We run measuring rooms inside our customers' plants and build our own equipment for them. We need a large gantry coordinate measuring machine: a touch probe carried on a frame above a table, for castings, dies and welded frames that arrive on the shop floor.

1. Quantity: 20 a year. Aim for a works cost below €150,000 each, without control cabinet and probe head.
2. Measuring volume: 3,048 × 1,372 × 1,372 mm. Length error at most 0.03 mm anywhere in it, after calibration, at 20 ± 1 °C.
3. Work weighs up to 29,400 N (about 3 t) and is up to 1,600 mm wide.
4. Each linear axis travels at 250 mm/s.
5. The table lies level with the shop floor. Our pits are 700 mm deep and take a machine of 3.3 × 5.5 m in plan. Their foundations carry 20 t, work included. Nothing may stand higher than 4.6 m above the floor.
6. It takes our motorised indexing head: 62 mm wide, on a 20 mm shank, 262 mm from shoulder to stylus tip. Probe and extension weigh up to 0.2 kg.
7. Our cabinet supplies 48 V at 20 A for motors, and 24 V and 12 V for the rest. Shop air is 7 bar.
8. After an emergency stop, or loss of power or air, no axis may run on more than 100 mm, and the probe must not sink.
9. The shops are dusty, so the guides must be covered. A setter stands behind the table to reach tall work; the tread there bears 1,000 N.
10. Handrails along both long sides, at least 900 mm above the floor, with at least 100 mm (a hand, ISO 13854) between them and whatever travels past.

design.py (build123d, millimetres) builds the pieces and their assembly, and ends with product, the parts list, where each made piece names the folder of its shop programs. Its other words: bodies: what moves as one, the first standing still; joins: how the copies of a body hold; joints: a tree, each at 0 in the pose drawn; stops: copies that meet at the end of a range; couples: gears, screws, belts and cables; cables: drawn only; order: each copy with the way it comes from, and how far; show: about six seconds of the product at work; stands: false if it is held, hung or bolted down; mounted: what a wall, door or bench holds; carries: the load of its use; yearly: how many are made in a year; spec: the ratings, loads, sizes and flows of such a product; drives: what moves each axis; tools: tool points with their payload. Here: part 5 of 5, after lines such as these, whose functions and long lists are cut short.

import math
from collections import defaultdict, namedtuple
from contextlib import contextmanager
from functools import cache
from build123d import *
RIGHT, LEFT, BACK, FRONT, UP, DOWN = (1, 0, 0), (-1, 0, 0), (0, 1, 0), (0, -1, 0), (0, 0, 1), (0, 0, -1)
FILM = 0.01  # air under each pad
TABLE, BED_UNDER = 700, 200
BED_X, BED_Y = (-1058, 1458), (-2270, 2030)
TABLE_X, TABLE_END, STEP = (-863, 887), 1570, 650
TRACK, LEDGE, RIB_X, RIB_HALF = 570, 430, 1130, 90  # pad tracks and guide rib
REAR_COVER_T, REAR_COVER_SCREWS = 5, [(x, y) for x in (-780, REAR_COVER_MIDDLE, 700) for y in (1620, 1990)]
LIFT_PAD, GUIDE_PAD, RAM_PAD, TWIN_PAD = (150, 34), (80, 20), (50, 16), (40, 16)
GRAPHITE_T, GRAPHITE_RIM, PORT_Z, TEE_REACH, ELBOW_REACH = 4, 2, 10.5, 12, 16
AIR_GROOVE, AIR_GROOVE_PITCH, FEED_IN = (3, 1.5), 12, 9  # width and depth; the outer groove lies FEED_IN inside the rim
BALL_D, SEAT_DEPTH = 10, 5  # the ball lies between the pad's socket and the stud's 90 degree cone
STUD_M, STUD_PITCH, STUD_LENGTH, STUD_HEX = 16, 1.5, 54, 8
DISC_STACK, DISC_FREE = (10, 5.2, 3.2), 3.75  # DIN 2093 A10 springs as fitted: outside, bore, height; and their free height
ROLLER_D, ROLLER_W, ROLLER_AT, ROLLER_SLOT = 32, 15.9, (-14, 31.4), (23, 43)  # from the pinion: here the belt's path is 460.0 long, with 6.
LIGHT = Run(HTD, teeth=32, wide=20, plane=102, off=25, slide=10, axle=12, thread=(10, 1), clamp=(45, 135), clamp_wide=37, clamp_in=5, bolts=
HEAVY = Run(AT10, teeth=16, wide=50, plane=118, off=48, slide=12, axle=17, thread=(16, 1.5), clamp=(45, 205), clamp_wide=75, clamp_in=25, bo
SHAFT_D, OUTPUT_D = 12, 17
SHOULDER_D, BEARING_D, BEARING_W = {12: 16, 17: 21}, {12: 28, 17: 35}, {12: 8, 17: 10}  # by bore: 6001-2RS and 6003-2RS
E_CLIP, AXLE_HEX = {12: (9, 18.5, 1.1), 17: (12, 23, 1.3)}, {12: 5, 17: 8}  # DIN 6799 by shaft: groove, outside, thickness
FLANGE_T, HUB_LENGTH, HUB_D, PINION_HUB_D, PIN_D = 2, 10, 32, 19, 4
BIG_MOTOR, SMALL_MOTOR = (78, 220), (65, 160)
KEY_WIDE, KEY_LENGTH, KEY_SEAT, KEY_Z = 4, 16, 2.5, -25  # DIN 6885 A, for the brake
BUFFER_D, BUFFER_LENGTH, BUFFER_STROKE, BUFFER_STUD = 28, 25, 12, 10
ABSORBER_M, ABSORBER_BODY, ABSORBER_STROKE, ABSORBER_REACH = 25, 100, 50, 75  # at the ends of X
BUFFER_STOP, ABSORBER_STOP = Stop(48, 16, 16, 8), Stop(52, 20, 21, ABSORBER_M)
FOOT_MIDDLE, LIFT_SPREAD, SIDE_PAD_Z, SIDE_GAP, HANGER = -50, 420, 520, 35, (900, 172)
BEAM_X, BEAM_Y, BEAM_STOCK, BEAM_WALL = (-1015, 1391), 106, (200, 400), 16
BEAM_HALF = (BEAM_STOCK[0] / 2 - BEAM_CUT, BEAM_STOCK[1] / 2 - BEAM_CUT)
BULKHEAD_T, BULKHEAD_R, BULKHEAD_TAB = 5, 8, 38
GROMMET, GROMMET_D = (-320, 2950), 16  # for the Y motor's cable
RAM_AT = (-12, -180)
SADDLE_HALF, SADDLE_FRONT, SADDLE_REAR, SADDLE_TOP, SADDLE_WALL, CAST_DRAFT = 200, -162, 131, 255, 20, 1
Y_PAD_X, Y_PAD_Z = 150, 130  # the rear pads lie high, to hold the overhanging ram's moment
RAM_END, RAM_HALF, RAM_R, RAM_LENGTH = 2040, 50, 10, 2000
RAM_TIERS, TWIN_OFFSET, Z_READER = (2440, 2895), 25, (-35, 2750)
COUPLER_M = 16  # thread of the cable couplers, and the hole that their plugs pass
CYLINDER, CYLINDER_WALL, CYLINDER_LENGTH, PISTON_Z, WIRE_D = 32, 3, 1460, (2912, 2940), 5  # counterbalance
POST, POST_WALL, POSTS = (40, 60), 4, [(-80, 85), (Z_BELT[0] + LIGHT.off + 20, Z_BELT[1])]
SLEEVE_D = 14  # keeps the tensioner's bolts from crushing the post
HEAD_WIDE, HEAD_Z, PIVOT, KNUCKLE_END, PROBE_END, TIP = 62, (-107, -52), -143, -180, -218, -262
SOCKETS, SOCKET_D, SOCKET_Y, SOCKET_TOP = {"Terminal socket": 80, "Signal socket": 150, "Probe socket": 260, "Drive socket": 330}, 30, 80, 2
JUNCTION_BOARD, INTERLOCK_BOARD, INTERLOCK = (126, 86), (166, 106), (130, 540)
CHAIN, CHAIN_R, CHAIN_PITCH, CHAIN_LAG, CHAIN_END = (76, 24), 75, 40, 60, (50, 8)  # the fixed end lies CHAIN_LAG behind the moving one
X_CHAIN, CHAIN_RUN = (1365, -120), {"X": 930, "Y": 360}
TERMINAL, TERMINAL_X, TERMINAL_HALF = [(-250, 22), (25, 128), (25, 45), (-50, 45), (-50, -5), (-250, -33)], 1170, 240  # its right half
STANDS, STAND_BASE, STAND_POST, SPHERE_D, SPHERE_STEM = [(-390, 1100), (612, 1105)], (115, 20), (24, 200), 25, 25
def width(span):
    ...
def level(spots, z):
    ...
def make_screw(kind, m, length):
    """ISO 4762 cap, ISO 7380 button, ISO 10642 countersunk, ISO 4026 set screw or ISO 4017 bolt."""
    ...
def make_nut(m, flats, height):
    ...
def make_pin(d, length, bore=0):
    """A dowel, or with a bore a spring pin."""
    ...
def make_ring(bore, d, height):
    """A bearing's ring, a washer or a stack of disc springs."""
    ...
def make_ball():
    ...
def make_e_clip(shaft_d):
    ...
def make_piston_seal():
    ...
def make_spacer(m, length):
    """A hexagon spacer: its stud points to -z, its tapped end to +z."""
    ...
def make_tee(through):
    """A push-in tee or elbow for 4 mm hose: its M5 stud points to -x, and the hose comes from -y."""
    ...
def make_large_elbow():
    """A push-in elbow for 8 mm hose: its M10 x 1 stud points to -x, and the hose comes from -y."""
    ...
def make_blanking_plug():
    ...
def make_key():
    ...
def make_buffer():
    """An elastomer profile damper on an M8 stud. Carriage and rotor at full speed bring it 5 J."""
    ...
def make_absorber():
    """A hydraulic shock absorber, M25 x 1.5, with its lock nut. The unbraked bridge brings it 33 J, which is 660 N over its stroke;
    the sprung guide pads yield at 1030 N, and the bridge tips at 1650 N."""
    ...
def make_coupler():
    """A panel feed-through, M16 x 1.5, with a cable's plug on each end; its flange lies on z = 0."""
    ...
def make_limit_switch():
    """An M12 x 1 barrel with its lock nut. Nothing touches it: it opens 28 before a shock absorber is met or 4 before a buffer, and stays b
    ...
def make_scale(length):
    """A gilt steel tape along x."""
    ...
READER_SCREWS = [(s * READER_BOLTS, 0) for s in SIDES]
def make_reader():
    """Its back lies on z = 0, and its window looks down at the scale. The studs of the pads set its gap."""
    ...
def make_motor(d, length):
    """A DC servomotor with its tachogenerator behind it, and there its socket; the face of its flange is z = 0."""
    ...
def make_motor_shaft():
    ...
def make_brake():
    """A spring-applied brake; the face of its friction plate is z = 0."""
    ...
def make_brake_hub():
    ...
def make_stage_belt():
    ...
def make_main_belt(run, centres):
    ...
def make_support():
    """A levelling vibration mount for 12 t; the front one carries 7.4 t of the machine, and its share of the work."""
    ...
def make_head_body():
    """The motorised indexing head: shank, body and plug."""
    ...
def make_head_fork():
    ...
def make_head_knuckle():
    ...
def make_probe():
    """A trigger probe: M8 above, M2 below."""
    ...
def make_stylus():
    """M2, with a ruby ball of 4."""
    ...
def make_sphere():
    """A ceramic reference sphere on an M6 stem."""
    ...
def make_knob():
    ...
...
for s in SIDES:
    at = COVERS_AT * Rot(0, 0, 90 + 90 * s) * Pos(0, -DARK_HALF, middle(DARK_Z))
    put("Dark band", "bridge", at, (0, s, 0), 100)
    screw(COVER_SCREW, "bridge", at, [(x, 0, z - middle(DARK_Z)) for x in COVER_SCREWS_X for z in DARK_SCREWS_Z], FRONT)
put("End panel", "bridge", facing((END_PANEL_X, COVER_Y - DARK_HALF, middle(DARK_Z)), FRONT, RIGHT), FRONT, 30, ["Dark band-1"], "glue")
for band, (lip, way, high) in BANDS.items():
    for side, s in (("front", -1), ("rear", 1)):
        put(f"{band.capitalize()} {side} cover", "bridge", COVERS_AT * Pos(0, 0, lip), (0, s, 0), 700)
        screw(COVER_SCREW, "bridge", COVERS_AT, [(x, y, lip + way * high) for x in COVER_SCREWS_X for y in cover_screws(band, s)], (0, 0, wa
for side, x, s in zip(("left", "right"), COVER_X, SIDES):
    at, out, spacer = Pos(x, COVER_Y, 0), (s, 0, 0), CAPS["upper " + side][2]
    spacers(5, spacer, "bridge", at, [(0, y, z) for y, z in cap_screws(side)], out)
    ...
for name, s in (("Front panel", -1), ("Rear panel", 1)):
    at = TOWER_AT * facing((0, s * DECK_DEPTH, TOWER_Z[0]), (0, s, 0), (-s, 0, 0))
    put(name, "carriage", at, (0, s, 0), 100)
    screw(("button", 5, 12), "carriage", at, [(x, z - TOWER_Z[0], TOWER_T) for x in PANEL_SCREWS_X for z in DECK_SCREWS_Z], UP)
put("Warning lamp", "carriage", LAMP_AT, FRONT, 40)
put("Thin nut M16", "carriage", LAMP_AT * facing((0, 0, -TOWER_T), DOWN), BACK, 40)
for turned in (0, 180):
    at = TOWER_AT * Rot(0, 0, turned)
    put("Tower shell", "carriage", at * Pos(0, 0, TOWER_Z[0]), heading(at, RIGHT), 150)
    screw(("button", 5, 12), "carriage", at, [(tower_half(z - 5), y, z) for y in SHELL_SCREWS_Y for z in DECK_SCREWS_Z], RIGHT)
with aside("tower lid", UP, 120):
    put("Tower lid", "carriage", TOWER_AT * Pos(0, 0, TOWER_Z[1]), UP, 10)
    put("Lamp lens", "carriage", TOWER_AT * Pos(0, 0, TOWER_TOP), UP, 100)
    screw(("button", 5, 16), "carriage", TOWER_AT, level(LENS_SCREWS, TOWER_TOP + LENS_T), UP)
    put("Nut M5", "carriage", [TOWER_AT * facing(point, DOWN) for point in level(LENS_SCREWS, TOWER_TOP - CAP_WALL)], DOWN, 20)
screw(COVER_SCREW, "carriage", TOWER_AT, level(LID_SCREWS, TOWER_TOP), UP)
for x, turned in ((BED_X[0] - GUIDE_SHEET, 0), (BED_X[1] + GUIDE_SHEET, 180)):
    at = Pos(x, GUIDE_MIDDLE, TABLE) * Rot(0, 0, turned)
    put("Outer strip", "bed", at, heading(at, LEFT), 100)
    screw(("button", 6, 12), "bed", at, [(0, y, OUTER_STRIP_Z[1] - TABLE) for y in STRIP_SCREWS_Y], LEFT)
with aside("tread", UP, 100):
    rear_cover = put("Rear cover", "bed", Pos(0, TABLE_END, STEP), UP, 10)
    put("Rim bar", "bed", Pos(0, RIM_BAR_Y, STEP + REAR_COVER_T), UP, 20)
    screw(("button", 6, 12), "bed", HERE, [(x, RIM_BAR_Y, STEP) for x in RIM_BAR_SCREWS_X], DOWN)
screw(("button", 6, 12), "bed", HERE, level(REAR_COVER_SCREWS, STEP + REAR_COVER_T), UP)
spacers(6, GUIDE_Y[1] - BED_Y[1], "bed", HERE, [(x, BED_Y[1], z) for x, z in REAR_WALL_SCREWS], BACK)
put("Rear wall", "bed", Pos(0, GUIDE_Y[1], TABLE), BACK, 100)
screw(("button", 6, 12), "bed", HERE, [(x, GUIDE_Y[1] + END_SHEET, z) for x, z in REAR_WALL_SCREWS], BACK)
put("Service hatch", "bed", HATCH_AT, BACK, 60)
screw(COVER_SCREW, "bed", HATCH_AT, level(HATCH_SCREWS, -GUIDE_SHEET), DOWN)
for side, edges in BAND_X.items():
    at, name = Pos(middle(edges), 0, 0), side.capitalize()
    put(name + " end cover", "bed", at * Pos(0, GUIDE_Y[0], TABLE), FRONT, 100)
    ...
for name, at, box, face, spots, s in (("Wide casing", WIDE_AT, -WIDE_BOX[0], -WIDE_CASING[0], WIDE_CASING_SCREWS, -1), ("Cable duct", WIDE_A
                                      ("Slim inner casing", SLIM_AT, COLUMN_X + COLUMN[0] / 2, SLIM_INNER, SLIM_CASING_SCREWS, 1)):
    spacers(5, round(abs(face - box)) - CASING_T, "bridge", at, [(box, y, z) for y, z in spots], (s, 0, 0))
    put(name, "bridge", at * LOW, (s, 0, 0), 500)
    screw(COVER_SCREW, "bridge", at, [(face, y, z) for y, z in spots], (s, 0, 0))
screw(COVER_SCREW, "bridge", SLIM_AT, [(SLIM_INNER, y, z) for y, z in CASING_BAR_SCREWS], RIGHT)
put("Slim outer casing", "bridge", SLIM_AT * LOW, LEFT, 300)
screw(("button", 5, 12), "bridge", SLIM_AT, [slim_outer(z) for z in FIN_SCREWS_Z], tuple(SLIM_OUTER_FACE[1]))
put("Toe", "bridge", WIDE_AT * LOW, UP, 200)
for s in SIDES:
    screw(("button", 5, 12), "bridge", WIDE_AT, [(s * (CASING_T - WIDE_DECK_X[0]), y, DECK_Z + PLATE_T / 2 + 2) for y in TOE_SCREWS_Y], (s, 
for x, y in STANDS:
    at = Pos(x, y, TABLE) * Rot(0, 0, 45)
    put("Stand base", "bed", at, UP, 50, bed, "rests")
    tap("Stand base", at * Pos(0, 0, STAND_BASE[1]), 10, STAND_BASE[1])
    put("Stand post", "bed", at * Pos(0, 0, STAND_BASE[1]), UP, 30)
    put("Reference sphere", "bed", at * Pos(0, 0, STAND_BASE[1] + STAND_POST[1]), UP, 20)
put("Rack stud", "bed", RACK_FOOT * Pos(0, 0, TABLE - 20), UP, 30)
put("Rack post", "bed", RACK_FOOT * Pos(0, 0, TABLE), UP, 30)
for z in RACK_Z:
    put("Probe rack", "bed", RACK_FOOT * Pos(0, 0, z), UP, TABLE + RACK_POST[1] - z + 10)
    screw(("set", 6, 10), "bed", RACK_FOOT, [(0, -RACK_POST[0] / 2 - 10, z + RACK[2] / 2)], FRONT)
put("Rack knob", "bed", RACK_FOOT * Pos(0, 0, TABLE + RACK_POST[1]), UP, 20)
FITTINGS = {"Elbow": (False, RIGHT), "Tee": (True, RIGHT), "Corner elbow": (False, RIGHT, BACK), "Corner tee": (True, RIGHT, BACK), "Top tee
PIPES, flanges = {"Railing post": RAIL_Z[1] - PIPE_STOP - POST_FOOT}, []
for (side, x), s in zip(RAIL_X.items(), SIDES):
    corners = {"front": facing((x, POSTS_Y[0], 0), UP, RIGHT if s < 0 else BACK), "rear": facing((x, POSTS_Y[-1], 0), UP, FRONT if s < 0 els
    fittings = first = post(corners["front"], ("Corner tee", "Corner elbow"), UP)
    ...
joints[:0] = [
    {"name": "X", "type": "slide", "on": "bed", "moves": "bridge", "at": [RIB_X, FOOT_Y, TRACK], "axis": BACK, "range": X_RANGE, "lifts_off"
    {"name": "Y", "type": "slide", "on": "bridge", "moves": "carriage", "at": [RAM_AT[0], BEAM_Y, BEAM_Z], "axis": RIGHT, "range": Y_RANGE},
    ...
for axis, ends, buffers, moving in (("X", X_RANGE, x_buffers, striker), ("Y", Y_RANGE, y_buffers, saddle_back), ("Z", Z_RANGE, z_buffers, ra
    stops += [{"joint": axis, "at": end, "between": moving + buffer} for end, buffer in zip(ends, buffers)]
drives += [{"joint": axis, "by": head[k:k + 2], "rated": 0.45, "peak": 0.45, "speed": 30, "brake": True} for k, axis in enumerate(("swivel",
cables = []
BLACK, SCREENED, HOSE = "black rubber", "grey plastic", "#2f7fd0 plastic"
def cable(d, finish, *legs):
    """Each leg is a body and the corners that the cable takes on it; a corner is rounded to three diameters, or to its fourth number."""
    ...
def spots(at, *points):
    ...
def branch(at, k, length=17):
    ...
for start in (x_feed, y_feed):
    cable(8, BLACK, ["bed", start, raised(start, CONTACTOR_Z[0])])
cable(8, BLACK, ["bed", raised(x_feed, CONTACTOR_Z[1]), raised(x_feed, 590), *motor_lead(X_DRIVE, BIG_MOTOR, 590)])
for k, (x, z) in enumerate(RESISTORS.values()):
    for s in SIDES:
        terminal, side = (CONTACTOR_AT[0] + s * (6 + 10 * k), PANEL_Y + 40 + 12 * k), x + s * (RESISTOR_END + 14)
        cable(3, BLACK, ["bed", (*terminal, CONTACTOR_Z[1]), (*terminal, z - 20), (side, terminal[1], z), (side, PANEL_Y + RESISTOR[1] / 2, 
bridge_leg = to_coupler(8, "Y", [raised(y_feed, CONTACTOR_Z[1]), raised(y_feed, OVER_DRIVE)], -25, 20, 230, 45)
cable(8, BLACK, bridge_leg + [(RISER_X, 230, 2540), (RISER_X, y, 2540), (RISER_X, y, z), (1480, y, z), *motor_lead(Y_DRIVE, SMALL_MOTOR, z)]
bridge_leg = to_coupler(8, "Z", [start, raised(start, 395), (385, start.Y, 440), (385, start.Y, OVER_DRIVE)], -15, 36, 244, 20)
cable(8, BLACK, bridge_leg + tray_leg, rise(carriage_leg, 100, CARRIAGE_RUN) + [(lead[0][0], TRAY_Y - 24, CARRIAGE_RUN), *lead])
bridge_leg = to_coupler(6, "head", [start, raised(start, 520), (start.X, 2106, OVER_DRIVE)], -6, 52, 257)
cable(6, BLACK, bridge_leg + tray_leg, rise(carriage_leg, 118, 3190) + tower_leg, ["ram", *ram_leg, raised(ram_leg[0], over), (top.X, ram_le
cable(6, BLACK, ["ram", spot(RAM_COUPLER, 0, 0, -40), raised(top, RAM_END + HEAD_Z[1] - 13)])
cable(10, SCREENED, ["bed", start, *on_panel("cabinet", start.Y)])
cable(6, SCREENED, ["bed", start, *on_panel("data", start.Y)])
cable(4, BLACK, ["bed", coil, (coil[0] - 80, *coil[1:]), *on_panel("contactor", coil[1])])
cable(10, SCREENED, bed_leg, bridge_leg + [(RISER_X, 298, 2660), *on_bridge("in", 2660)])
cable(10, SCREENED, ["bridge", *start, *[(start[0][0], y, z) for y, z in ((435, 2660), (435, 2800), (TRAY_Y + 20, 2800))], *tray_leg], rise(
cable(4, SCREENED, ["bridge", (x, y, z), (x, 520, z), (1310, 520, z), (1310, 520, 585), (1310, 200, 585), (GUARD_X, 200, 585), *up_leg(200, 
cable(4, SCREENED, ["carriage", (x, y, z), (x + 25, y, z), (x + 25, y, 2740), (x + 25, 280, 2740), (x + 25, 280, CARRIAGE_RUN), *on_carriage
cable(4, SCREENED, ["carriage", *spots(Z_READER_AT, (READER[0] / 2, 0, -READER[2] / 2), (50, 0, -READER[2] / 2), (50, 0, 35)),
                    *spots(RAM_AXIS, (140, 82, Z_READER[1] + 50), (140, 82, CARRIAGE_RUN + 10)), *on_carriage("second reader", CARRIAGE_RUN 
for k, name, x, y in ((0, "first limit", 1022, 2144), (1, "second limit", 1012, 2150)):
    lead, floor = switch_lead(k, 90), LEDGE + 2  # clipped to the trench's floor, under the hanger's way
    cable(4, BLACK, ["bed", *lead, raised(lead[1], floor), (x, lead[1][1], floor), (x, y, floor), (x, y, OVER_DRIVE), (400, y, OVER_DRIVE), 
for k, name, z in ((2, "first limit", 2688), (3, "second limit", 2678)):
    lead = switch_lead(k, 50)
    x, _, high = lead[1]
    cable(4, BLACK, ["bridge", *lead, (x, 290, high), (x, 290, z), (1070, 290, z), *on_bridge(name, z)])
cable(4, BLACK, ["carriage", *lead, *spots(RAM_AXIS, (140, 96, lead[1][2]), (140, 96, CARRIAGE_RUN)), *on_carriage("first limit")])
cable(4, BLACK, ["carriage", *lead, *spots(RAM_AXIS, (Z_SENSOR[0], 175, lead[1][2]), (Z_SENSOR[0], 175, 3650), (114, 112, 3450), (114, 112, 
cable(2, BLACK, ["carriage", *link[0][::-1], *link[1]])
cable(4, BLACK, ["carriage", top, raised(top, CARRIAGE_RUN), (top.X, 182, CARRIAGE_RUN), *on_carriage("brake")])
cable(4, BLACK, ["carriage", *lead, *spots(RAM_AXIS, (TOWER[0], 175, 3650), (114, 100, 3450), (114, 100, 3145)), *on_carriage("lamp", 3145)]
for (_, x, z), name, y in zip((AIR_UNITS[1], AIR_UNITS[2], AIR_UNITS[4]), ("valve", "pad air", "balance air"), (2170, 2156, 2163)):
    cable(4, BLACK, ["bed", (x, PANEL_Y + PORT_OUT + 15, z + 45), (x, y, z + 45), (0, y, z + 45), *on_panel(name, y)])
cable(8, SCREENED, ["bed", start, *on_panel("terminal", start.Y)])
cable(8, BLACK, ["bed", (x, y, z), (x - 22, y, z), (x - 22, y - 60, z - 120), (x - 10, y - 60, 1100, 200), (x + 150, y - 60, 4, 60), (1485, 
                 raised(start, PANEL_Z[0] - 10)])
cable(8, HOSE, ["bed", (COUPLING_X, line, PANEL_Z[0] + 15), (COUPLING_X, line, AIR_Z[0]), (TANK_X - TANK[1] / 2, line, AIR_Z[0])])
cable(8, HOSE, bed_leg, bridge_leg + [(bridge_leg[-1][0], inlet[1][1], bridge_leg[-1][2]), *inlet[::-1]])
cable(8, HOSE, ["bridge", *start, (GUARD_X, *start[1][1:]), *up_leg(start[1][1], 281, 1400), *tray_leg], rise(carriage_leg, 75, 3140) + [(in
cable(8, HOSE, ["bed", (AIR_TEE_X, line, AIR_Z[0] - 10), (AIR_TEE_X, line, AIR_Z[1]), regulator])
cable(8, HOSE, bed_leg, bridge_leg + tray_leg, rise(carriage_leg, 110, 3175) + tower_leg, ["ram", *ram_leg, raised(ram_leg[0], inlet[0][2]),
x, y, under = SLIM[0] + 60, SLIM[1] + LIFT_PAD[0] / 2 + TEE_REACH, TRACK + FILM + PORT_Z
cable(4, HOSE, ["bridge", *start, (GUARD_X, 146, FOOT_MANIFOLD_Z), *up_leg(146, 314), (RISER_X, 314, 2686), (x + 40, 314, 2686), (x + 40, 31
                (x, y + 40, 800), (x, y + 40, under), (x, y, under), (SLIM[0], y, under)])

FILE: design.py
LOOP_OFF = FILM + PORT_Z  # the hose runs from tee to tee, so far off the guide faces
for s, k in ((-1, 3), (1, 0)):
    start, y, half = branch(FOOT_MANIFOLD, k), FOOT_Y + s * HOSE_Y, RIB_HALF + LOOP_OFF
    cable(4, HOSE, ["bridge", *start, (start[1][0] + 5, y, FOOT_HOSE_Z), (RIB_X + half, y, FOOT_HOSE_Z), (RIB_X + half, y, under), (RIB_X - half, y, under), (RIB_X - half, y, SIDE_PAD_Z)])
for s, k in ((-1, 0), (1, 1)):
    x, y, z, r = s * (Y_PAD_X - GUIDE_PAD[0] / 2 - TEE_REACH), BEAM_HALF[0] + LOOP_OFF, BEAM_HALF[1] + LOOP_OFF, 2 * BEAM_WALL + LOOP_OFF
    cable(4, HOSE, ["carriage", *branch(CARRIAGE_MANIFOLD_AT, k, 12),
                    *spots(SADDLE_AT, (x, SADDLE_FRONT - 6, 55), (x, -y, 55), (x, -y, z, r), (x, y, z, r), (x, y, -z, r), (x, -y, -z, r), (x, -y, -Y_PAD_Z))])
for k, z, last in ((3, RAM_HOSE_Z[0], TWIN_OFFSET), (2, RAM_HOSE_Z[1], 0)):
    start, half = branch(CARRIAGE_MANIFOLD_AT, k), RAM_HALF + LOOP_OFF
    bow = (start[1][0], RAM_AT[1] + 30)
    cable(4, HOSE, ["carriage", *start, (*bow, start[1][2]), (*bow, z),
                    *spots(RAM_AXIS * ram_face(2), (115, RAM_HOSE_HOLE, z), (half, RAM_HOSE_HOLE, z), (half, half, z, 20), (-half, half, z, 20), (-half, -half, z, 20), (last, -half, z))])


def copies(name, piece):
    return [at * piece for at in places[name]]


def screws(name):
    return copies(name, make_screw(*SCREWS[name]))


if __name__ == "__main__":
    assembly = Compound(children=[
        *copies("Vibration support", make_support()),  # Vibration support
        *copies("Jack plate", make_jack_plate()),  # Jack plate
        *copies("Nut M20", make_nut(20, 30, 18)),  # Nut M20
        *copies("Granite bed", make_bed()),  # Granite bed
        *copies("Long scale", make_scale(SCALE_LENGTH["Long scale"])),  # Long scale
        *copies("Motor plate", make_motor_plate()),  # Motor plate
        *copies("Large bearing inner ring", make_ring(OUTPUT_D, 23.1, BEARING_W[OUTPUT_D])),  # Large bearing inner ring
        *copies("Large bearing outer ring", make_ring(23.3, BEARING_D[OUTPUT_D], BEARING_W[OUTPUT_D])),  # Large bearing outer ring
        *copies("Bearing inner ring", make_ring(SHAFT_D, 17.1, BEARING_W[SHAFT_D])),  # Bearing inner ring
        *copies("Bearing outer ring", make_ring(17.3, BEARING_D[SHAFT_D], BEARING_W[SHAFT_D])),  # Bearing outer ring
        *copies("Layshaft", make_layshaft()),  # Layshaft
        *copies("Pinion", make_pinion()),  # Pinion
        *copies("Short pin", make_pin(PIN_D, PIN_LENGTH["Short pin"], 2.4)),  # Short pin
        *copies("Wheel", make_wheel(SHAFT_D)),  # Wheel
        *copies("Output wheel", make_wheel(OUTPUT_D)),  # Output wheel
        *copies("Long pin", make_pin(PIN_D, PIN_LENGTH["Long pin"], 2.4)),  # Long pin
        *copies("Output shaft", make_output_shaft(LIGHT)),  # Output shaft
        *copies("Heavy output shaft", make_output_shaft(HEAVY)),  # Heavy output shaft
        *copies("Large motor", make_motor(*BIG_MOTOR)),  # Large motor
        *copies("Large motor shaft", make_motor_shaft()),  # Large motor shaft
        *copies("Stage belt", make_stage_belt()),  # Stage belt
        *copies("Pillar", make_pillar()),  # Pillar
        *copies("Output plate", make_output_plate()),  # Output plate
        *copies("Long roller post", make_roller_post("Long roller post")),  # Long roller post
        *copies("Short roller post", make_roller_post("Short roller post")),  # Short roller post
        *copies("Roller inner ring", make_ring(SHAFT_D, 19, ROLLER_W)),  # Roller inner ring
        *copies("Roller outer ring", make_ring(19.2, ROLLER_D, ROLLER_W)),  # Roller outer ring
        *copies("Drive pulley", make_drive_pulley(LIGHT)),  # Drive pulley
        *copies("Heavy drive pulley", make_drive_pulley(HEAVY)),  # Heavy drive pulley
        *copies("X drive base", make_x_base()),  # X drive base
        *copies("Tensioner slide", make_slide(LIGHT)),  # Tensioner slide
        *copies("Heavy tensioner slide", make_slide(HEAVY)),  # Heavy tensioner slide
        *copies("Idler axle", make_axle(LIGHT)),  # Idler axle
        *copies("Heavy idler axle", make_axle(HEAVY)),  # Heavy idler axle
        *copies("Idler", make_idler(LIGHT)),  # Idler
        *copies("Heavy idler", make_idler(HEAVY)),  # Heavy idler
        *copies("E-clip", make_e_clip(SHAFT_D)),  # E-clip
        *copies("Large E-clip", make_e_clip(OUTPUT_D)),  # Large E-clip
        *copies("Washer M8", make_ring(8.4, 16, 1.6)),  # Washer M8
        *copies("Absorber bracket", make_stop_bracket(ABSORBER_STOP)),  # Absorber bracket
        *copies("Shock absorber", make_absorber()),  # Shock absorber
        *copies("Stop bracket", make_stop_bracket(BUFFER_STOP)),  # Stop bracket
        *copies("Limit switch", make_limit_switch()),  # Limit switch
        *copies("Buffer", make_buffer()),  # Buffer
        *copies("Inner strip", make_inner_strip()),  # Inner strip
        *copies("X cable chain", make_chain(CHAIN_RUN["X"])),  # X cable chain
        *copies("Lift pad cap", make_pad_cap(*LIFT_PAD)),  # Lift pad cap
        *copies("Lift pad face", make_graphite(LIFT_PAD[0])),  # Lift pad face
        *copies("Hose tee", make_tee(True)),  # Hose tee
        *copies("Pivot ball", make_ball()),  # Pivot ball
        *copies("Hose elbow", make_tee(False)),  # Hose elbow
        *copies("Wide sole", make_wide_sole()),  # Wide sole
        *copies("Pad hanger", make_hanger()),  # Pad hanger
        *copies("Striker", make_striker()),  # Striker
        *copies("Drive lug", make_lug(LIGHT)),  # Drive lug
        *copies("Heavy drive lug", make_lug(HEAVY)),  # Heavy drive lug
        *copies("Foot cheek", make_cheek()),  # Foot cheek
        *copies("Wide deck", make_wide_deck()),  # Wide deck
        *copies("Cable guard", make_cable_guard()),  # Cable guard
        *copies("Flexure", make_flexure(LIGHT)),  # Flexure
        *copies("Heavy flexure", make_flexure(HEAVY)),  # Heavy flexure
        *copies("Air manifold", make_manifold()),  # Air manifold
        *copies("Chain end", make_chain_end()),  # Chain end
        *copies("Reader block", make_reader_block()),  # Reader block
        *copies("Scale reader", make_reader()),  # Scale reader
        *copies("Slim sole", make_slim_sole()),  # Slim sole
        *copies("Hose guard", make_hose_guard()),  # Hose guard
        *copies("Slim deck", make_slim_deck()),  # Slim deck
        *copies("Fixed stud", make_stud(False)),  # Fixed stud
        *copies("Thin nut M16", make_nut(16, 24, 8)),  # Thin nut M16
        *copies("Guide pad cap", make_pad_cap(*GUIDE_PAD)),  # Guide pad cap
        *copies("Guide pad face", make_graphite(GUIDE_PAD[0])),  # Guide pad face
        *copies("Heavy disc springs", make_ring(DISC_STACK[1], DISC_STACK[0], DISC_STACK[2])),  # Heavy disc springs
        *copies("Sprung stud", make_stud(True)),  # Sprung stud
        *copies("X belt", make_main_belt(HEAVY, BELT_CENTRES["X"])),  # X belt
        *copies("Clamp plate", make_clamp_plate(LIGHT)),  # Clamp plate
        *copies("Heavy clamp plate", make_clamp_plate(HEAVY)),  # Heavy clamp plate
        *copies("Clamp back", make_clamp_back(LIGHT)),  # Clamp back
        *copies("Heavy clamp back", make_clamp_back(HEAVY)),  # Heavy clamp back
        *copies("Wide flange", make_wide_flange()),  # Wide flange
        *copies("Leg channel", make_wide_channel()),  # Leg channel
        *copies("Coupler shelf", make_coupler_shelf()),  # Coupler shelf
        *copies("Cable coupler", make_coupler()),  # Cable coupler
        *copies("Wide cap", make_wide_cap()),  # Wide cap
        *copies("Slim flange", make_slim_flange()),  # Slim flange
        *copies("Column", make_column()),  # Column
        *copies("Fin", make_fin()),  # Fin
        *copies("Casing bar", make_casing_bar()),  # Casing bar
        *copies("Slim cap", make_slim_cap()),  # Slim cap
        *copies("Dowel", make_pin(10, DOWEL_LENGTH)),  # Dowel
        *copies("Beam", make_beam()),  # Beam
        *copies("Beam foot", make_beam_foot()),  # Beam foot
        *copies("Beam end", make_beam_end()),  # Beam end
        *copies("Short scale", make_scale(SCALE_LENGTH["Short scale"])),  # Short scale
        *copies("Spacer M4x10", make_spacer(4, 10)),  # Spacer M4x10
        *copies("Junction board", make_board(JUNCTION_BOARD)),  # Junction board
        *copies("Saddle", make_saddle()),  # Saddle
        *copies("Saddle back", make_saddle_back()),  # Saddle back
        *copies("Light disc springs", make_ring(DISC_STACK[1], DISC_STACK[0], DISC_STACK[2])),  # Light disc springs
        *copies("Blanking plug", make_blanking_plug()),  # Blanking plug
        *copies("Chain bracket", make_chain_bracket()),  # Chain bracket
        *copies("Ram housing", make_housing()),  # Ram housing
        *copies("Housing web", make_web()),  # Housing web
        *copies("Ram", make_ram()),  # Ram
        *copies("Ram nose", make_ram_nose()),  # Ram nose
        *copies("Ram cap", make_ram_cap()),  # Ram cap
        *copies("Balance cylinder", make_cylinder()),  # Balance cylinder
        *copies("Wire gland", make_gland()),  # Wire gland
        *copies("Balance piston", make_piston()),  # Balance piston
        *copies("Piston seal", make_piston_seal()),  # Piston seal
        *copies("Balance wire", make_wire()),  # Balance wire
        *copies("Nut M5", make_nut(5, 8, 4.7)),  # Nut M5
        *copies("Wire washer", make_ring(5.3, 15, WIRE_WASHER_T)),  # Wire washer

        *copies("Large elbow", make_large_elbow()),  # Large elbow
        *copies("Ram pad cap", make_pad_cap(*RAM_PAD)),  # Ram pad cap
        *copies("Ram pad face", make_graphite(RAM_PAD[0])),  # Ram pad face
        *copies("Twin pad cap", make_pad_cap(*TWIN_PAD)),  # Twin pad cap
        *copies("Twin pad face", make_graphite(TWIN_PAD[0])),  # Twin pad face
        *copies("Z drive base", make_z_base()),  # Z drive base
        *copies("Small motor", make_motor(*SMALL_MOTOR)),  # Small motor
        *copies("Small motor shaft", make_motor_shaft()),  # Small motor shaft
        *copies("Key", make_key()),  # Key
        *copies("Brake", make_brake()),  # Brake
        *copies("Brake hub", make_brake_hub()),  # Brake hub
        *copies("Tower foot", make_tower_foot()),  # Tower foot
        *copies("Tower post", make_tower_post()),  # Tower post
        *copies("Tower collar", make_collar()),  # Tower collar
        *copies("Head plate", make_head_plate()),  # Head plate
        *copies("Wire arm", make_wire_arm()),  # Wire arm
        *copies("Post cap", make_post_cap()),  # Post cap
        *copies("Post sleeve", make_ring(8.4, SLEEVE_D, POST[0])),  # Post sleeve
        *copies("Nut M8", make_nut(8, 13, 6.8)),  # Nut M8
        *copies("Z belt", make_main_belt(LIGHT, BELT_CENTRES["Z"])),  # Z belt
        *copies("Y drive bracket", make_y_bracket()),  # Y drive bracket
        *copies("Left bulkhead", make_bulkhead("left")),  # Left bulkhead
        *copies("Right bulkhead", make_bulkhead("right")),  # Right bulkhead
        *copies("Grommet", make_grommet()),  # Grommet
        *copies("Y belt", make_main_belt(LIGHT, BELT_CENTRES["Y"])),  # Y belt
        *copies("Chain tray", make_tray()),  # Chain tray
        *copies("Y cable chain", make_chain(CHAIN_RUN["Y"])),  # Y cable chain
        *copies("Head body", make_head_body()),  # Head body
        *copies("Head fork", make_head_fork()),  # Head fork
        *copies("Head knuckle", make_head_knuckle()),  # Head knuckle
        *copies("Trigger probe", make_probe()),  # Trigger probe
        *copies("Stylus", make_stylus()),  # Stylus
        *copies("Spacer M6x10", make_spacer(6, 10)),  # Spacer M6x10
        *copies("Service panel", make_service_panel()),  # Service panel
        *copies("Filter regulator", make_air_unit("filter")),  # Filter regulator
        *copies("Air valve", make_air_unit("valve")),  # Air valve
        *copies("Pressure switch", make_air_unit("switch")),  # Pressure switch
        *copies("Balance regulator", make_air_unit("regulator")),  # Balance regulator
        *copies("Reservoir", make_reservoir()),  # Reservoir
        *copies("Air tee", make_air_unit("tee")),  # Air tee
        *copies("Braking contactor", make_contactor()),  # Braking contactor
        *copies("X braking resistor", make_resistor()),  # X braking resistor
        *copies("Y braking resistor", make_resistor()),  # Y braking resistor
        *copies("Interlock board", make_board(INTERLOCK_BOARD)),  # Interlock board
        *copies("Terminal socket", make_socket()),  # Terminal socket
        *copies("Signal socket", make_socket()),  # Signal socket
        *copies("Probe socket", make_socket()),  # Probe socket
        *copies("Drive socket", make_socket()),  # Drive socket
        *copies("Air coupling", make_air_coupling()),  # Air coupling
        *copies("Motor hood", make_hood()),  # Motor hood
        *copies("Hood screw", make_tapping_screw()),  # Hood screw
        *copies("Dark band", make_dark_band()),  # Dark band
        *copies("End panel", make_end_panel()),  # End panel
        *copies("Upper front cover", make_long_cover("upper", -1)),  # Upper front cover
        *copies("Upper rear cover", make_long_cover("upper", 1)),  # Upper rear cover
        *copies("Lower front cover", make_long_cover("lower", -1)),  # Lower front cover
        *copies("Lower rear cover", make_long_cover("lower", 1)),  # Lower rear cover
        *copies("Spacer M5x130", make_spacer(5, 130)),  # Spacer M5x130
        *copies("Dark end", make_dark_end()),  # Dark end
        *copies("Upper left cap", make_cap("upper left")),  # Upper left cap
        *copies("Lower left cap", make_cap("lower left")),  # Lower left cap
        *copies("Spacer M5x30", make_spacer(5, 30)),  # Spacer M5x30
        *copies("Upper right cap", make_cap("upper right")),  # Upper right cap
        *copies("Lower right cap", make_cap("lower right")),  # Lower right cap
        *copies("Front panel", make_tower_panel(True)),  # Front panel
        *copies("Rear panel", make_tower_panel(False)),  # Rear panel
        *copies("Warning lamp", make_lamp()),  # Warning lamp
        *copies("Tower shell", make_tower_shell()),  # Tower shell
        *copies("Tower lid", make_tower_lid()),  # Tower lid
        *copies("Lamp lens", make_lens()),  # Lamp lens
        *copies("Outer strip", make_outer_strip()),  # Outer strip
        *copies("Rear cover", make_rear_cover()),  # Rear cover
        *copies("Rim bar", make_rim_bar()),  # Rim bar
        *copies("Spacer M6x150", make_spacer(6, 150)),  # Spacer M6x150
        *copies("Rear wall", make_rear_wall()),  # Rear wall
        *copies("Service hatch", make_service_hatch()),  # Service hatch
        *copies("Left end cover", make_end_cover("left")),  # Left end cover
        *copies("Left band puller", make_band_puller("left")),  # Left band puller
        *copies("Band spring", make_band_spring()),  # Band spring
        *copies("Left band", make_band("left")),  # Left band
        *copies("Left band bar", make_band_bar("left")),  # Left band bar
        *copies("Right end cover", make_end_cover("right")),  # Right end cover
        *copies("Right band puller", make_band_puller("right")),  # Right band puller
        *copies("Right band", make_band("right")),  # Right band
        *copies("Right band bar", make_band_bar("right")),  # Right band bar
        *copies("Spacer M5x15", make_spacer(5, 15)),  # Spacer M5x15
        *copies("Wide casing", make_wide_casing()),  # Wide casing
        *copies("Spacer M5x90", make_spacer(5, 90)),  # Spacer M5x90
        *copies("Cable duct", make_duct()),  # Cable duct
        *copies("Slim inner casing", make_slim_casing("inner")),  # Slim inner casing
        *copies("Slim outer casing", make_slim_casing("outer")),  # Slim outer casing
        *copies("Toe", make_toe()),  # Toe
        *copies("Stand base", make_stand_base()),  # Stand base
        *copies("Stand post", make_stand_post()),  # Stand post
        *copies("Reference sphere", make_sphere()),  # Reference sphere
        *copies("Rack stud", make_pin(10, 40)),  # Rack stud
        *copies("Rack post", make_rack_post()),  # Rack post
        *copies("Probe rack", make_rack()),  # Probe rack
        *copies("Rack knob", make_knob()),  # Rack knob
        *copies("Floor flange", make_floor_flange()),  # Floor flange
        *copies("Railing post", make_pipe(PIPES["Railing post"])),  # Railing post
        *copies("Corner tee", make_fitting(*FITTINGS["Corner tee"])),  # Corner tee
        *copies("Corner elbow", make_fitting(*FITTINGS["Corner elbow"])),  # Corner elbow
        *copies("Long rail", make_pipe(PIPES["Long rail"])),  # Long rail
        *copies("Cross", make_fitting(*FITTINGS["Cross"])),  # Cross
        *copies("Top tee", make_fitting(*FITTINGS["Top tee"])),  # Top tee
        *copies("Short rail", make_pipe(PIPES["Short rail"])),  # Short rail
        *copies("Left front rail", make_pipe(PIPES["Left front rail"])),  # Left front rail
        *copies("Tee", make_fitting(*FITTINGS["Tee"])),  # Tee
        *copies("Elbow", make_fitting(*FITTINGS["Elbow"])),  # Elbow
        *copies("Left rear rail", make_pipe(PIPES["Left rear rail"])),  # Left rear rail
        *copies("Right front rail", make_pipe(PIPES["Right front rail"])),  # Right front rail
        *copies("Terminal", make_terminal()),  # Terminal
        *copies("Display", make_display()),  # Display
        *copies("Bezel", make_bezel()),  # Bezel
        *copies("Trim strip", make_trim()),  # Trim strip
        *copies("Pilot lamp", make_pilot_lamp()),  # Pilot lamp
        *copies("Keyboard", make_keypad(0, 65, 17, 4, 22)),  # Keyboard
        *copies("Number pad", make_keypad(-190, 195, 3, 3, 20)),  # Number pad
        *copies("Stop button", make_stop_button()),  # Stop button
        *copies("Rail clamp", make_rail_clamp()),  # Rail clamp
        *copies("Right rear rail", make_pipe(PIPES["Right rear rail"])),  # Right rear rail
        *screws("Button screw M5x10"),  # Button screw M5x10
        *screws("Button screw M5x12"),  # Button screw M5x12
        *screws("Button screw M5x16"),  # Button screw M5x16
        *screws("Button screw M5x20"),  # Button screw M5x20
        *screws("Button screw M6x12"),  # Button screw M6x12
        *screws("Cap screw M4x8"),  # Cap screw M4x8
        *screws("Cap screw M4x10"),  # Cap screw M4x10
        *screws("Cap screw M4x20"),  # Cap screw M4x20
        *screws("Cap screw M4x40"),  # Cap screw M4x40
        *screws("Cap screw M4x50"),  # Cap screw M4x50
        *screws("Cap screw M5x10"),  # Cap screw M5x10
        *screws("Cap screw M5x20"),  # Cap screw M5x20
        *screws("Cap screw M5x25"),  # Cap screw M5x25
        *screws("Cap screw M5x30"),  # Cap screw M5x30
        *screws("Cap screw M6x12"),  # Cap screw M6x12
        *screws("Cap screw M6x16"),  # Cap screw M6x16
        *screws("Cap screw M6x20"),  # Cap screw M6x20
        *screws("Cap screw M6x25"),  # Cap screw M6x25
        *screws("Cap screw M8x16"),  # Cap screw M8x16
        *screws("Cap screw M8x25"),  # Cap screw M8x25
        *screws("Cap screw M8x30"),  # Cap screw M8x30
        *screws("Cap screw M8x35"),  # Cap screw M8x35
        *screws("Cap screw M8x40"),  # Cap screw M8x40
        *screws("Cap screw M8x65"),  # Cap screw M8x65
        *screws("Cap screw M8x80"),  # Cap screw M8x80
        *screws("Cap screw M12x40"),  # Cap screw M12x40
        *screws("Countersunk screw M5x20"),  # Countersunk screw M5x20
        *screws("Countersunk screw M6x25"),  # Countersunk screw M6x25
        *screws("Countersunk screw M10x35"),  # Countersunk screw M10x35
        *screws("Hexagon screw M20x180"),  # Hexagon screw M20x180
        *screws("Set screw M5x25"),  # Set screw M5x25
        *screws("Set screw M6x10"),  # Set screw M6x10
        *screws("Set screw M8x40"),  # Set screw M8x40
    ])

WHITE, CHARCOAL, GREY, FRAME = "#d9d3c4 paint", "#38353a paint", "#9a9587 paint", "#6b7580 paint"
STEEL, SHEET_STEEL, SHAFT_STEEL = "mild steel S235", "steel DC01", "alloy steel 42CrMo4"
ALUMINIUM, SHEET_ALUMINIUM = "aluminium 6061-T6", "aluminium 5052-H32"
STANDARDS = {"cap": "ISO4762", "button": "ISO7380", "countersunk": "ISO10642", "set": "ISO4026", "hexagon": "ISO4017"}


def made(material, finish, *names):
    return {name: {"folder": name.lower().replace(" ", "_"), "material": material, "finish": finish} for name in names}


def bought(what, finish, grams, *threads, material="steel"):
    return {"bought": what, "finish": finish, "material": material, "grams": grams, "threads": list(threads)}


ORIGIN, TERMINAL_NAME = (0, 0, 0), "operator terminal 24 V 10 W, RS-422, with display, keys, two-pole emergency stop button and brass inserts"
pieces = {
    **made(STEEL, FRAME, "Jack plate", "Wide sole", "Pad hanger", "Foot cheek", "Wide deck", "Wide flange", "Leg channel", "Wide cap", "Slim sole", "Slim deck", "Slim flange", "Column",
           "Fin", "Slim cap", "Beam foot", "Drive lug", "Heavy drive lug", "Striker", "Hose guard", "Coupler shelf", "Casing bar", "X drive base", "Z drive base"),
    **made(STEEL, "chrome", "Beam", "Beam end"),
    **made(STEEL, "zinc steel", "Y drive bracket", "Stop bracket", "Absorber bracket", "Tensioner slide", "Heavy tensioner slide", "Clamp back", "Heavy clamp back", "Service panel", "Chain bracket"),
    **made(STEEL, "blackened steel", "Stand base", "Stand post", "Rack post"),
    **made(SHEET_STEEL, WHITE, "Inner strip", "Outer strip"),
    **made(STEEL, CHARCOAL, "Left end cover", "Right end cover", "Left band puller", "Right band puller", "Rear wall", "Rear cover", "Rim bar"),
    **made(SHEET_STEEL, CHARCOAL, "Service hatch", "Cable guard", "Left band bar", "Right band bar"),
    **made("fabric", "#403a3a fabric", "Left band", "Right band"),
    **made(SHAFT_STEEL, "steel", "Fixed stud", "Sprung stud", "Layshaft", "Output shaft", "Heavy output shaft", "Idler axle", "Heavy idler axle"),
    **made("free-cutting steel 11SMnPb30", "blackened steel", "Long roller post", "Short roller post"),
    **made("spring steel", "steel", "Flexure", "Heavy flexure", "Band spring"),
    **made("stainless steel 304", "stainless steel", "Balance wire"),
    **made("brass C360", "brass", "Wire gland"),
    **made(ALUMINIUM, "#a98d48 anodised aluminium", "Probe rack"),
    **made("acetal (POM)", "white plastic", "Balance piston"),
    **made("aluminium A356", "aluminium", "Saddle"),
    **made(ALUMINIUM, "aluminium", "Lift pad cap", "Guide pad cap", "Ram pad cap", "Twin pad cap", "Idler", "Heavy idler", "Motor plate", "Output plate", "Pillar", "Clamp plate", "Reader block",
           "Saddle back", "Ram housing", "Housing web", "Ram cap", "Balance cylinder", "Tower foot", "Tower post", "Post cap", "Tower collar", "Head plate", "Wire arm"),
    **made(ALUMINIUM, "#4a4640 anodised aluminium", "Ram", "Ram nose"),
    **made(SHEET_ALUMINIUM, "aluminium", "Chain tray", "Left bulkhead"),
    **made(SHEET_ALUMINIUM, WHITE, "Upper front cover", "Upper rear cover", "Lower front cover", "Lower rear cover", "Wide casing", "Toe", "Slim inner casing", "Slim outer casing", "Tower shell"),
    **made(SHEET_ALUMINIUM, CHARCOAL, "Dark band", "End panel", "Dark end", "Cable duct", "Right bulkhead"),
    **made(SHEET_ALUMINIUM, GREY, "Front panel", "Rear panel"),
    **made("ABS", WHITE, "Upper left cap", "Lower left cap", "Upper right cap", "Tower lid"),
    **made("ABS", CHARCOAL, "Lower right cap"),
    **made("PA12", CHARCOAL, "Motor hood"),
    **made("acrylic", "#d2400e plastic", "Lamp lens"),
    "Granite bed": bought("granite surface plate 4300 x 2516 x 500, grade 00, with guide rib and inserts", "#5f584d stone", 13_600_000,
                          *[thread(False, m, point, way, 2.5 * m) for m, spots, way in BED_INSERTS for point in spots], material="granite"),
    "Vibration support": bought("levelling vibration mount 12 t", "dark grey paint", 32_000),
    **{f"{name} face": bought(f"porous graphite disc {d - 2 * GRAPHITE_RIM} x {GRAPHITE_T}", "black", round(0.0056 * (d - 2 * GRAPHITE_RIM) ** 2), material="graphite")
       for name, (d, _) in (("Lift pad", LIFT_PAD), ("Guide pad", GUIDE_PAD), ("Ram pad", RAM_PAD), ("Twin pad", TWIN_PAD))},
    "Hose tee": bought("push-in tee M5 for 4 mm hose", "black plastic", 5, thread(True, 5, ORIGIN, LEFT, 4), material="brass"),
    "Hose elbow": bought("push-in elbow M5 for 4 mm hose", "black plastic", 4, thread(True, 5, ORIGIN, LEFT, 4), material="brass"),
    "Pivot ball": {"bought": f"BALL {BALL_D}"},
    "Heavy disc springs": bought(f"disc springs DIN 2093 A10, three nested pairs, {DISC_FREE} free, 630 N as fitted", "blackened steel", 1.3, material="spring steel"),
    "Light disc springs": bought(f"disc springs DIN 2093 A10, five in series, {DISC_FREE} free, 195 N as fitted", "blackened steel", 1.1, material="spring steel"),
    "Large elbow": bought("push-in elbow M10 x 1 for 8 mm hose", "black plastic", 14, thread(True, GLAND_M, ORIGIN, LEFT, 7, 1), material="brass"),
    "Blanking plug": bought("blanking plug for an 8 mm push-in port", "black plastic", 1, material="PA6"),
    "Wire washer": bought("large washer ISO 7093 M5", "zinc steel", 1.5),
    "Key": bought(f"parallel key DIN 6885 A {KEY_WIDE} x {KEY_WIDE} x {KEY_LENGTH}", "steel", 2),
    "Thin nut M16": {"bought": "ISO4035 M16x1.5"},
    **{f"Nut M{m}": {"bought": f"ISO4032 M{m}"} for m in (5, 8, 20)},
    "Washer M8": {"bought": "ISO7089 M8"},
    "Post sleeve": bought(f"spacer sleeve 8.4 x {SLEEVE_D} x {POST[0]}", "zinc steel", 31),
    "Grommet": bought(f"cable grommet, bore 8, for a hole of {GROMMET_D} in a wall of {BULKHEAD_T}", "black rubber", 2, material="rubber"),
    **{name: {"bought": f"DIN6799 {E_CLIP[d][0]}"} for d, name in CLIP.items()},
    "Dowel": {"bought": "ISO2338 10x36"},
    "Rack stud": bought("threaded stud DIN 976 M10 x 40", "zinc steel", 20, thread(True, 10, ORIGIN, UP, 40)),
    "Hood screw": {"bought": "TAPPING 4.2x16"},
    "Piston seal": {"bought": "ORING 27x2.5"},
    "Long pin": bought("spring pin ISO 8752 4 x 30", "blackened steel", 2, material="spring steel"),
    "Short pin": bought("spring pin ISO 8752 4 x 18", "blackened steel", 1, material="spring steel"),
    "Bearing inner ring": {"bought": "BEARING 6001"},
    "Bearing outer ring": {"bought": "BEARING 6001"},
    "Large bearing inner ring": {"bought": "BEARING 6003"},
    "Large bearing outer ring": {"bought": "BEARING 6003"},
    "Roller inner ring": bought("double-row ball bearing 3201-2RS, 12 x 32 x 15.9", "steel", 18),
    "Roller outer ring": bought("double-row ball bearing 3201-2RS, 12 x 32 x 15.9", "steel", 40),
    "Pinion": bought("timing pulley HTD 16-5M-15, bored 12 H7 and cross-drilled", "blackened steel", 70),
    "Wheel": bought("timing pulley HTD 80-5M-15, bored 12 H7 and cross-drilled", "aluminium", 450, material="aluminium"),
    "Output wheel": bought("timing pulley HTD 80-5M-15, bored 17 H7 and cross-drilled", "aluminium", 440, material="aluminium"),
    "Drive pulley": bought("timing pulley HTD 32-5M-20, bored 17 H7 and cross-drilled", "aluminium", 130, material="aluminium"),
    "Heavy drive pulley": bought("timing pulley 16 AT10 for a 50 belt, bored 17 H7 and cross-drilled", "aluminium", 250, material="aluminium"),
    "Heavy clamp plate": bought("belt clamp plate AT10-50, 160 x 75 x 15, tapped M6", "aluminium", 430,
                                *[thread(False, HEAVY.m, point, DOWN, CLAMP_T[HEAVY]) for point in level(clamp_screws(HEAVY), 0)], material="aluminium"),
    "Large motor": bought("DC servomotor 48 V 250 W 0.8 Nm 3000 rpm with tachogenerator, socket and cross-drilled shaft", "black paint", 3840),
    "Large motor shaft": bought("DC servomotor 48 V 250 W 0.8 Nm 3000 rpm with tachogenerator, socket and cross-drilled shaft", "steel", 60),
    "Small motor": bought("DC servomotor 48 V 100 W 0.32 Nm 3000 rpm with tachogenerator, socket and cross-drilled shaft", "black paint", 1940),
    "Small motor shaft": bought("DC servomotor 48 V 100 W 0.32 Nm 3000 rpm with tachogenerator, socket and cross-drilled shaft", "steel", 60),
    "Brake": bought("spring-applied brake 24 V 20 W 4 Nm", "dark grey paint", 750),
    "Brake hub": bought("spring-applied brake 24 V 20 W 4 Nm", "steel", 100),
    "Stage belt": bought("high-power toothed belt HTD 460-5M-15, 550 N", "black rubber", 28, material="rubber"),
    "X belt": bought("steel-corded toothed belt AT10-50, cut to length, strung to 700 N", "black rubber", round(0.6 * BELT_CENTRES["X"]), material="rubber"),
    **{f"{axis} belt": bought("steel-corded toothed belt HTD 5M-20, cut to length", "black rubber", round(0.2 * BELT_CENTRES[axis]), material="rubber") for axis in "YZ"},
    **{name: bought(f"steel tape scale, 20 micron pitch, with distance-coded reference marks, {length} long", "gold", round(0.02 * length)) for name, length in SCALE_LENGTH.items()},
    "Scale reader": bought("optical linear encoder readhead 12 V with reference mark sensor", "dark grey paint", 30, *[thread(False, 4, point, DOWN, 12) for point in level(READER_SCREWS, 0)], material="aluminium"),
    "Shock absorber": bought(f"hydraulic shock absorber M{ABSORBER_M} x 1.5, {ABSORBER_STROKE} stroke, 98 J, for 1000 kg at 0.25 m/s", "blackened steel", 330,
                             thread(True, ABSORBER_M, ORIGIN, DOWN, ABSORBER_BODY - 10, 1.5)),
    "Cable coupler": bought("panel feed-through coupler M16 x 1.5 with its two plugs, screened, for motor or probe cable", "nickel", 45, thread(True, COUPLER_M, ORIGIN, DOWN, 16, 1.5), material="brass"),
    "Braking contactor": bought("contactor, 2 NO and 2 NC main poles, 60 V DC 20 A, coil 24 V 3 W", "light grey plastic", 320, material="PA6"),
    "X braking resistor": bought("aluminium-cased resistor 3.3 ohm 100 W", "#a98d48 anodised aluminium", 115, material="aluminium"),
    "Y braking resistor": bought("aluminium-cased resistor 10 ohm 100 W", "#a98d48 anodised aluminium", 115, material="aluminium"),
    "Buffer": bought(f"elastomer profile damper {BUFFER_D} x {BUFFER_LENGTH}, {BUFFER_STROKE} stroke, 29 J, on an M8 stud", "black rubber", 20, thread(True, 8, ORIGIN, DOWN, BUFFER_STUD), material="rubber"),
    "Limit switch": bought("photoelectric limit switch M12 10 to 30 V, normally closed, range set between 15 and 120 mm", "nickel", 30, thread(True, 12, ORIGIN, DOWN, 22, 1), material="brass"),
    "Head body": bought("indexing probe head, 720 positions, with a DC motor 12 V for each axis", "black paint", 420, material="aluminium"),
    "Head fork": bought("indexing probe head, 720 positions, with a DC motor 12 V for each axis", "black paint", 140, material="aluminium"),
    "Head knuckle": bought("indexing probe head, 720 positions, with a DC motor 12 V for each axis", "black paint", 90, thread(False, 8, (0, 0, KNUCKLE_END), UP, 8), material="aluminium"),
    "Trigger probe": bought("touch trigger probe 13 x 38, M8", "stainless steel", 22, thread(True, 8, ORIGIN, UP, 5), thread(False, 2, (0, 0, PROBE_END - KNUCKLE_END), UP, 4)),
    "Stylus": bought("stylus M2 x 44 with a ruby ball of 4", "stainless steel", 2, thread(True, 2, ORIGIN, UP, 3)),
    "Reference sphere": bought("ceramic reference sphere 25 on an M6 stem", "white", 50, thread(True, 6, ORIGIN, DOWN, 10), material="ceramic"),
    "Rack knob": bought("taper knob with an M10 stud", "black plastic", 25, thread(True, 10, ORIGIN, DOWN, 14), material="bakelite"),
    "Warning lamp": bought("panel lamp 24 V 2 W, M16", "white plastic", 15, thread(True, 16, ORIGIN, DOWN, 30, 1.5), material="PC"),
    **{f"Spacer M{m}x{length}": bought(f"hexagon spacer M{m} x {length}, male and female", "zinc steel", round(0.017 * m * m * length),
                                      thread(True, m, ORIGIN, DOWN, 1.5 * m), thread(False, m, (0, 0, length), DOWN, min(2.4 * m, length - 2))) for m, length in ((4, 10), (5, 15), (5, 30), (5, 90), (5, 130), (6, 10), (6, 150))},
    **{name: {"bought": f"{STANDARDS[kind]} M{m}x{length}"} for name, (kind, m, length) in SCREWS.items()},
    **made("FR4", "green", "Interlock board", "Junction board"),
    **made(STEEL, "zinc steel", *PIPES),
    "Filter regulator": bought("air filter regulator G1/4, 0.01 micron, set to 5.5 bar", "#2f5d9b plastic", 380, material="aluminium"),
    "Balance regulator": bought("precision relieving air regulator, set to 3 bar", "#2f5d9b plastic", 300, material="aluminium"),
    "Air valve": bought("solenoid valve 3/2 G1/4 24 V 5 W with check valve", "black plastic", 280, material="aluminium"),
    "Pressure switch": bought("in-line pressure switch 1 to 10 bar, 24 V 2 A", "black plastic", 220, material="aluminium"),
    "Air tee": bought("air distributor block G1/4 with three push-in ports for 8 mm hose", "#2f5d9b plastic", 190, material="aluminium"),
    "Reservoir": bought("air reservoir 1.5 l, 10 bar", "aluminium", 1500, material="aluminium"),
    "Air manifold": bought("push-in manifold, 8 mm through, four self-closing 4 mm branches", "#2f5d9b plastic", 80, material="PA6"),
    "Air coupling": bought("bulkhead quick coupling for 8 mm hose", "brass", 130, thread(True, 16, ORIGIN, UP, 22, 1.5), material="brass"),
    **{name: bought(f"round flange socket, {poles}", "nickel", 70, material="aluminium")
       for name, poles in zip(SOCKETS, ("12 poles 5 A", "26 poles 5 A", "15 poles 2 A", "14 poles 20 A"))},
    **{f"{axis} cable chain": bought(f"cable chain 76 x 24, R75, {2 * run + CHAIN_LAG + 240} long", "black plastic", round(1.1 * run), material="PA6") for axis, run in CHAIN_RUN.items()},
    "Chain end": bought("steel end plate for a 76 mm cable chain", "zinc steel", 230, *[thread(False, 5, point, UP, CHAIN_END[1]) for point in level(CHAIN_END_SCREWS, CHAIN_TOP)]),
    **{name: bought(f"clamp fitting for 42.4 pipe, {name.lower()}", "zinc steel", 350 + 250 * len(ways), material="cast iron") for name, (_, *ways) in FITTINGS.items()},
    "Floor flange": bought("clamp fitting for 42.4 pipe, floor flange", "zinc steel", 1500, material="cast iron"),
    "Terminal": bought(TERMINAL_NAME, "#55504f plastic", 4500, *[thread(False, 6, point, UP, 14) for point in level(TERMINAL_SCREWS, TERMINAL[2][1])], material="ABS"),
    "Rail clamp": bought("pipe clamp with foot for 42.4 pipe", "black paint", 160, material="aluminium"),
    "Display": bought(TERMINAL_NAME, "#9a9420 plastic", 80, material="PC"),
    "Bezel": bought(TERMINAL_NAME, "light grey plastic", 25, material="ABS"),
    "Trim strip": bought(TERMINAL_NAME, "aluminium", 45, material="aluminium"),
    "Pilot lamp": bought(TERMINAL_NAME, "yellow plastic", 0.2, material="PC"),
    "Keyboard": bought(TERMINAL_NAME, "#6f8fa6 plastic", 70, material="ABS"),
    "Number pad": bought(TERMINAL_NAME, "light grey plastic", 8, material="ABS"),
    "Stop button": bought(TERMINAL_NAME, "red plastic", 16, material="ABS"),
}
pieces["Flexure"]["flexible"] = pieces["Heavy flexure"]["flexible"] = True

# Threads between made pieces
THREADS["Fixed stud"] = THREADS["Sprung stud"] = [thread(True, STUD_M, ORIGIN, UP, STUD_LENGTH, STUD_PITCH)]
for run in (LIGHT, HEAVY):
    THREADS[sized(run, "Idler axle")] = [thread(True, run.thread[0], (0, 0, -2), DOWN, run.slide - 2.5, run.thread[1])]
THREADS["Wire gland"] = [thread(True, GLAND_M, (0, 0, -2), DOWN, 14, 1)]
THREADS["Stand post"] = [thread(True, 10, (0, 0, -4), DOWN, 12)]
THREADS["Balance wire"] = [thread(True, WIRE_D, ORIGIN, UP, WIRE_THREAD[0]), thread(True, WIRE_D, (0, 0, width(WIRE_Z)), DOWN, WIRE_THREAD[1])]
for name, threads in THREADS.items():
    pieces[name]["threads"] = threads

product = {
    "name": "Coordinate measuring machine",
    "yearly": 20,
    "pieces": pieces,
    "bodies": bodies,
    "joins": joins,
    "joints": joints,
    "stops": stops,
    "couples": couples,
    "drives": drives,
    "tools": [{"on": "Head knuckle-1", "at": [*RAM_AT, RAM_END + TIP], "payload_kg": 0.2}],  # a probe on its longest extension
    # Supply, all from the cabinet: 48 V 20 A for the motors, 24 V 3 A for brake, valve, lamp, relays, switches and terminal, 12 V 1 A for the head, 12 V 0.3 A for the readers; air at 7 bar.
    # Motors: X (250 W, 7 A at peak), Y and Z (100 W, 6 A) have a cable each from the drive socket, 2 x 1.5 mm2 and a screened pair for the tachogenerator, to the cabinet's servo board.
    # Braking: the X and Y leads pass the braking contactor. Whenever it drops, also when the power fails, its NC poles put each motor across its resistor.
    # At 250 mm/s a motor gives 31 V: X drives 6.9 A through 1.2 + 3.3 ohm, brakes with 860 N and runs on 77 mm; Y drives 2.2 A through 4 + 10 ohm, brakes with 275 N and runs on 37 mm.
    # Head motors and probe: from the probe socket through both chains, the tower's loop and the ram, to the cabinet's head controller; couplers part the cable in the leg and on the ram.
    # Readers: X to the bridge's junction board, Y and Z to the carriage's; the 16-core trunk takes them through the interlock board and the signal socket to the counters.
    # Homing: the reference marks are distance-coded, so each axis knows its place after 20 mm of travel; soft limits then keep it off the switches.
    # Terminal: its two RS-422 pairs go through the terminal socket, the interlock board and the signal socket to the controller.
    # Stop circuit, two channels: one pole of the stop button and both pressure switches hold relay K1; the other pole and all six limit switches hold K2, whose coil is for 18 V.
    # Their contacts in series hold the braking contactor and the cabinet's drive contactor, and feed brake and lamp: any break cuts the drives, brakes X and Y and sets the Z brake.
    # Their guided NC contacts in series tell the cabinet that both have dropped, and only then does it take a reset. The cabinet switches the air valve through that board.
    # The controller reads the limit switches' line; a key on the terminal bridges them while it is held, so that an axis can be jogged off them.
    "cables": cables,
    "order": order,
    "show": [
        {"move": {"X": -1300, "Y": -500, "Z": 200}, "seconds": 1.5},
        {"move": {"Z": -800, "tilt": 90, "swivel": 90}, "seconds": 1.2},
        {"move": {"Y": 550}, "seconds": 1.2},
        {"move": {"X": STANDS[1][1] - RAM_AT[1], "Y": STANDS[1][0] - RAM_AT[0], "Z": -500, "tilt": 0, "swivel": 0}, "seconds": 1.8},
        {"move": {"Z": TABLE + STAND_BASE[1] + STAND_POST[1] + SPHERE_STEM + SPHERE_D / 2 - RAM_END - TIP}, "seconds": 0.8},
        {"move": {"X": 0, "Y": 0, "Z": 0}, "seconds": 1.5},
    ],
    "carries": [{"on": bed, "newtons": 29_400}],
    "stands": False,
    "mounted": supports + jacks + flanges,  # the railings' flanges are anchored; supports and jacks only stand on the foundation
    "spec": {
        "grams": 15_000_000,
        "loads": [{"on": rear_cover[0], "newtons": 1000, "way": DOWN, "at": [0, BED_Y[1] + 100, STEP + REAR_COVER_T]}],  # a step on its overhang
        "flows": [
            {"of": "air", "bar": 5.5, "bore": 1.5, "in": list(spot(places["Lift pad cap"][0], LIFT_PAD[0] / 2 + TEE_REACH, 0, PORT_Z)),
             "out": list(spot(places["Lift pad cap"][0], -air_grooves(LIFT_PAD[0])[-1], 0, GRAPHITE_T + AIR_GROOVE[1] / 2))},
            {"of": "air", "bar": 3, "bore": 5, "in": list(spot(BALANCE_INLET, -12, 0, 0)), "out": [RAM_AT[0] + 10, RAM_AT[1], PISTON_Z[1] + 20]},
        ],
    },
}
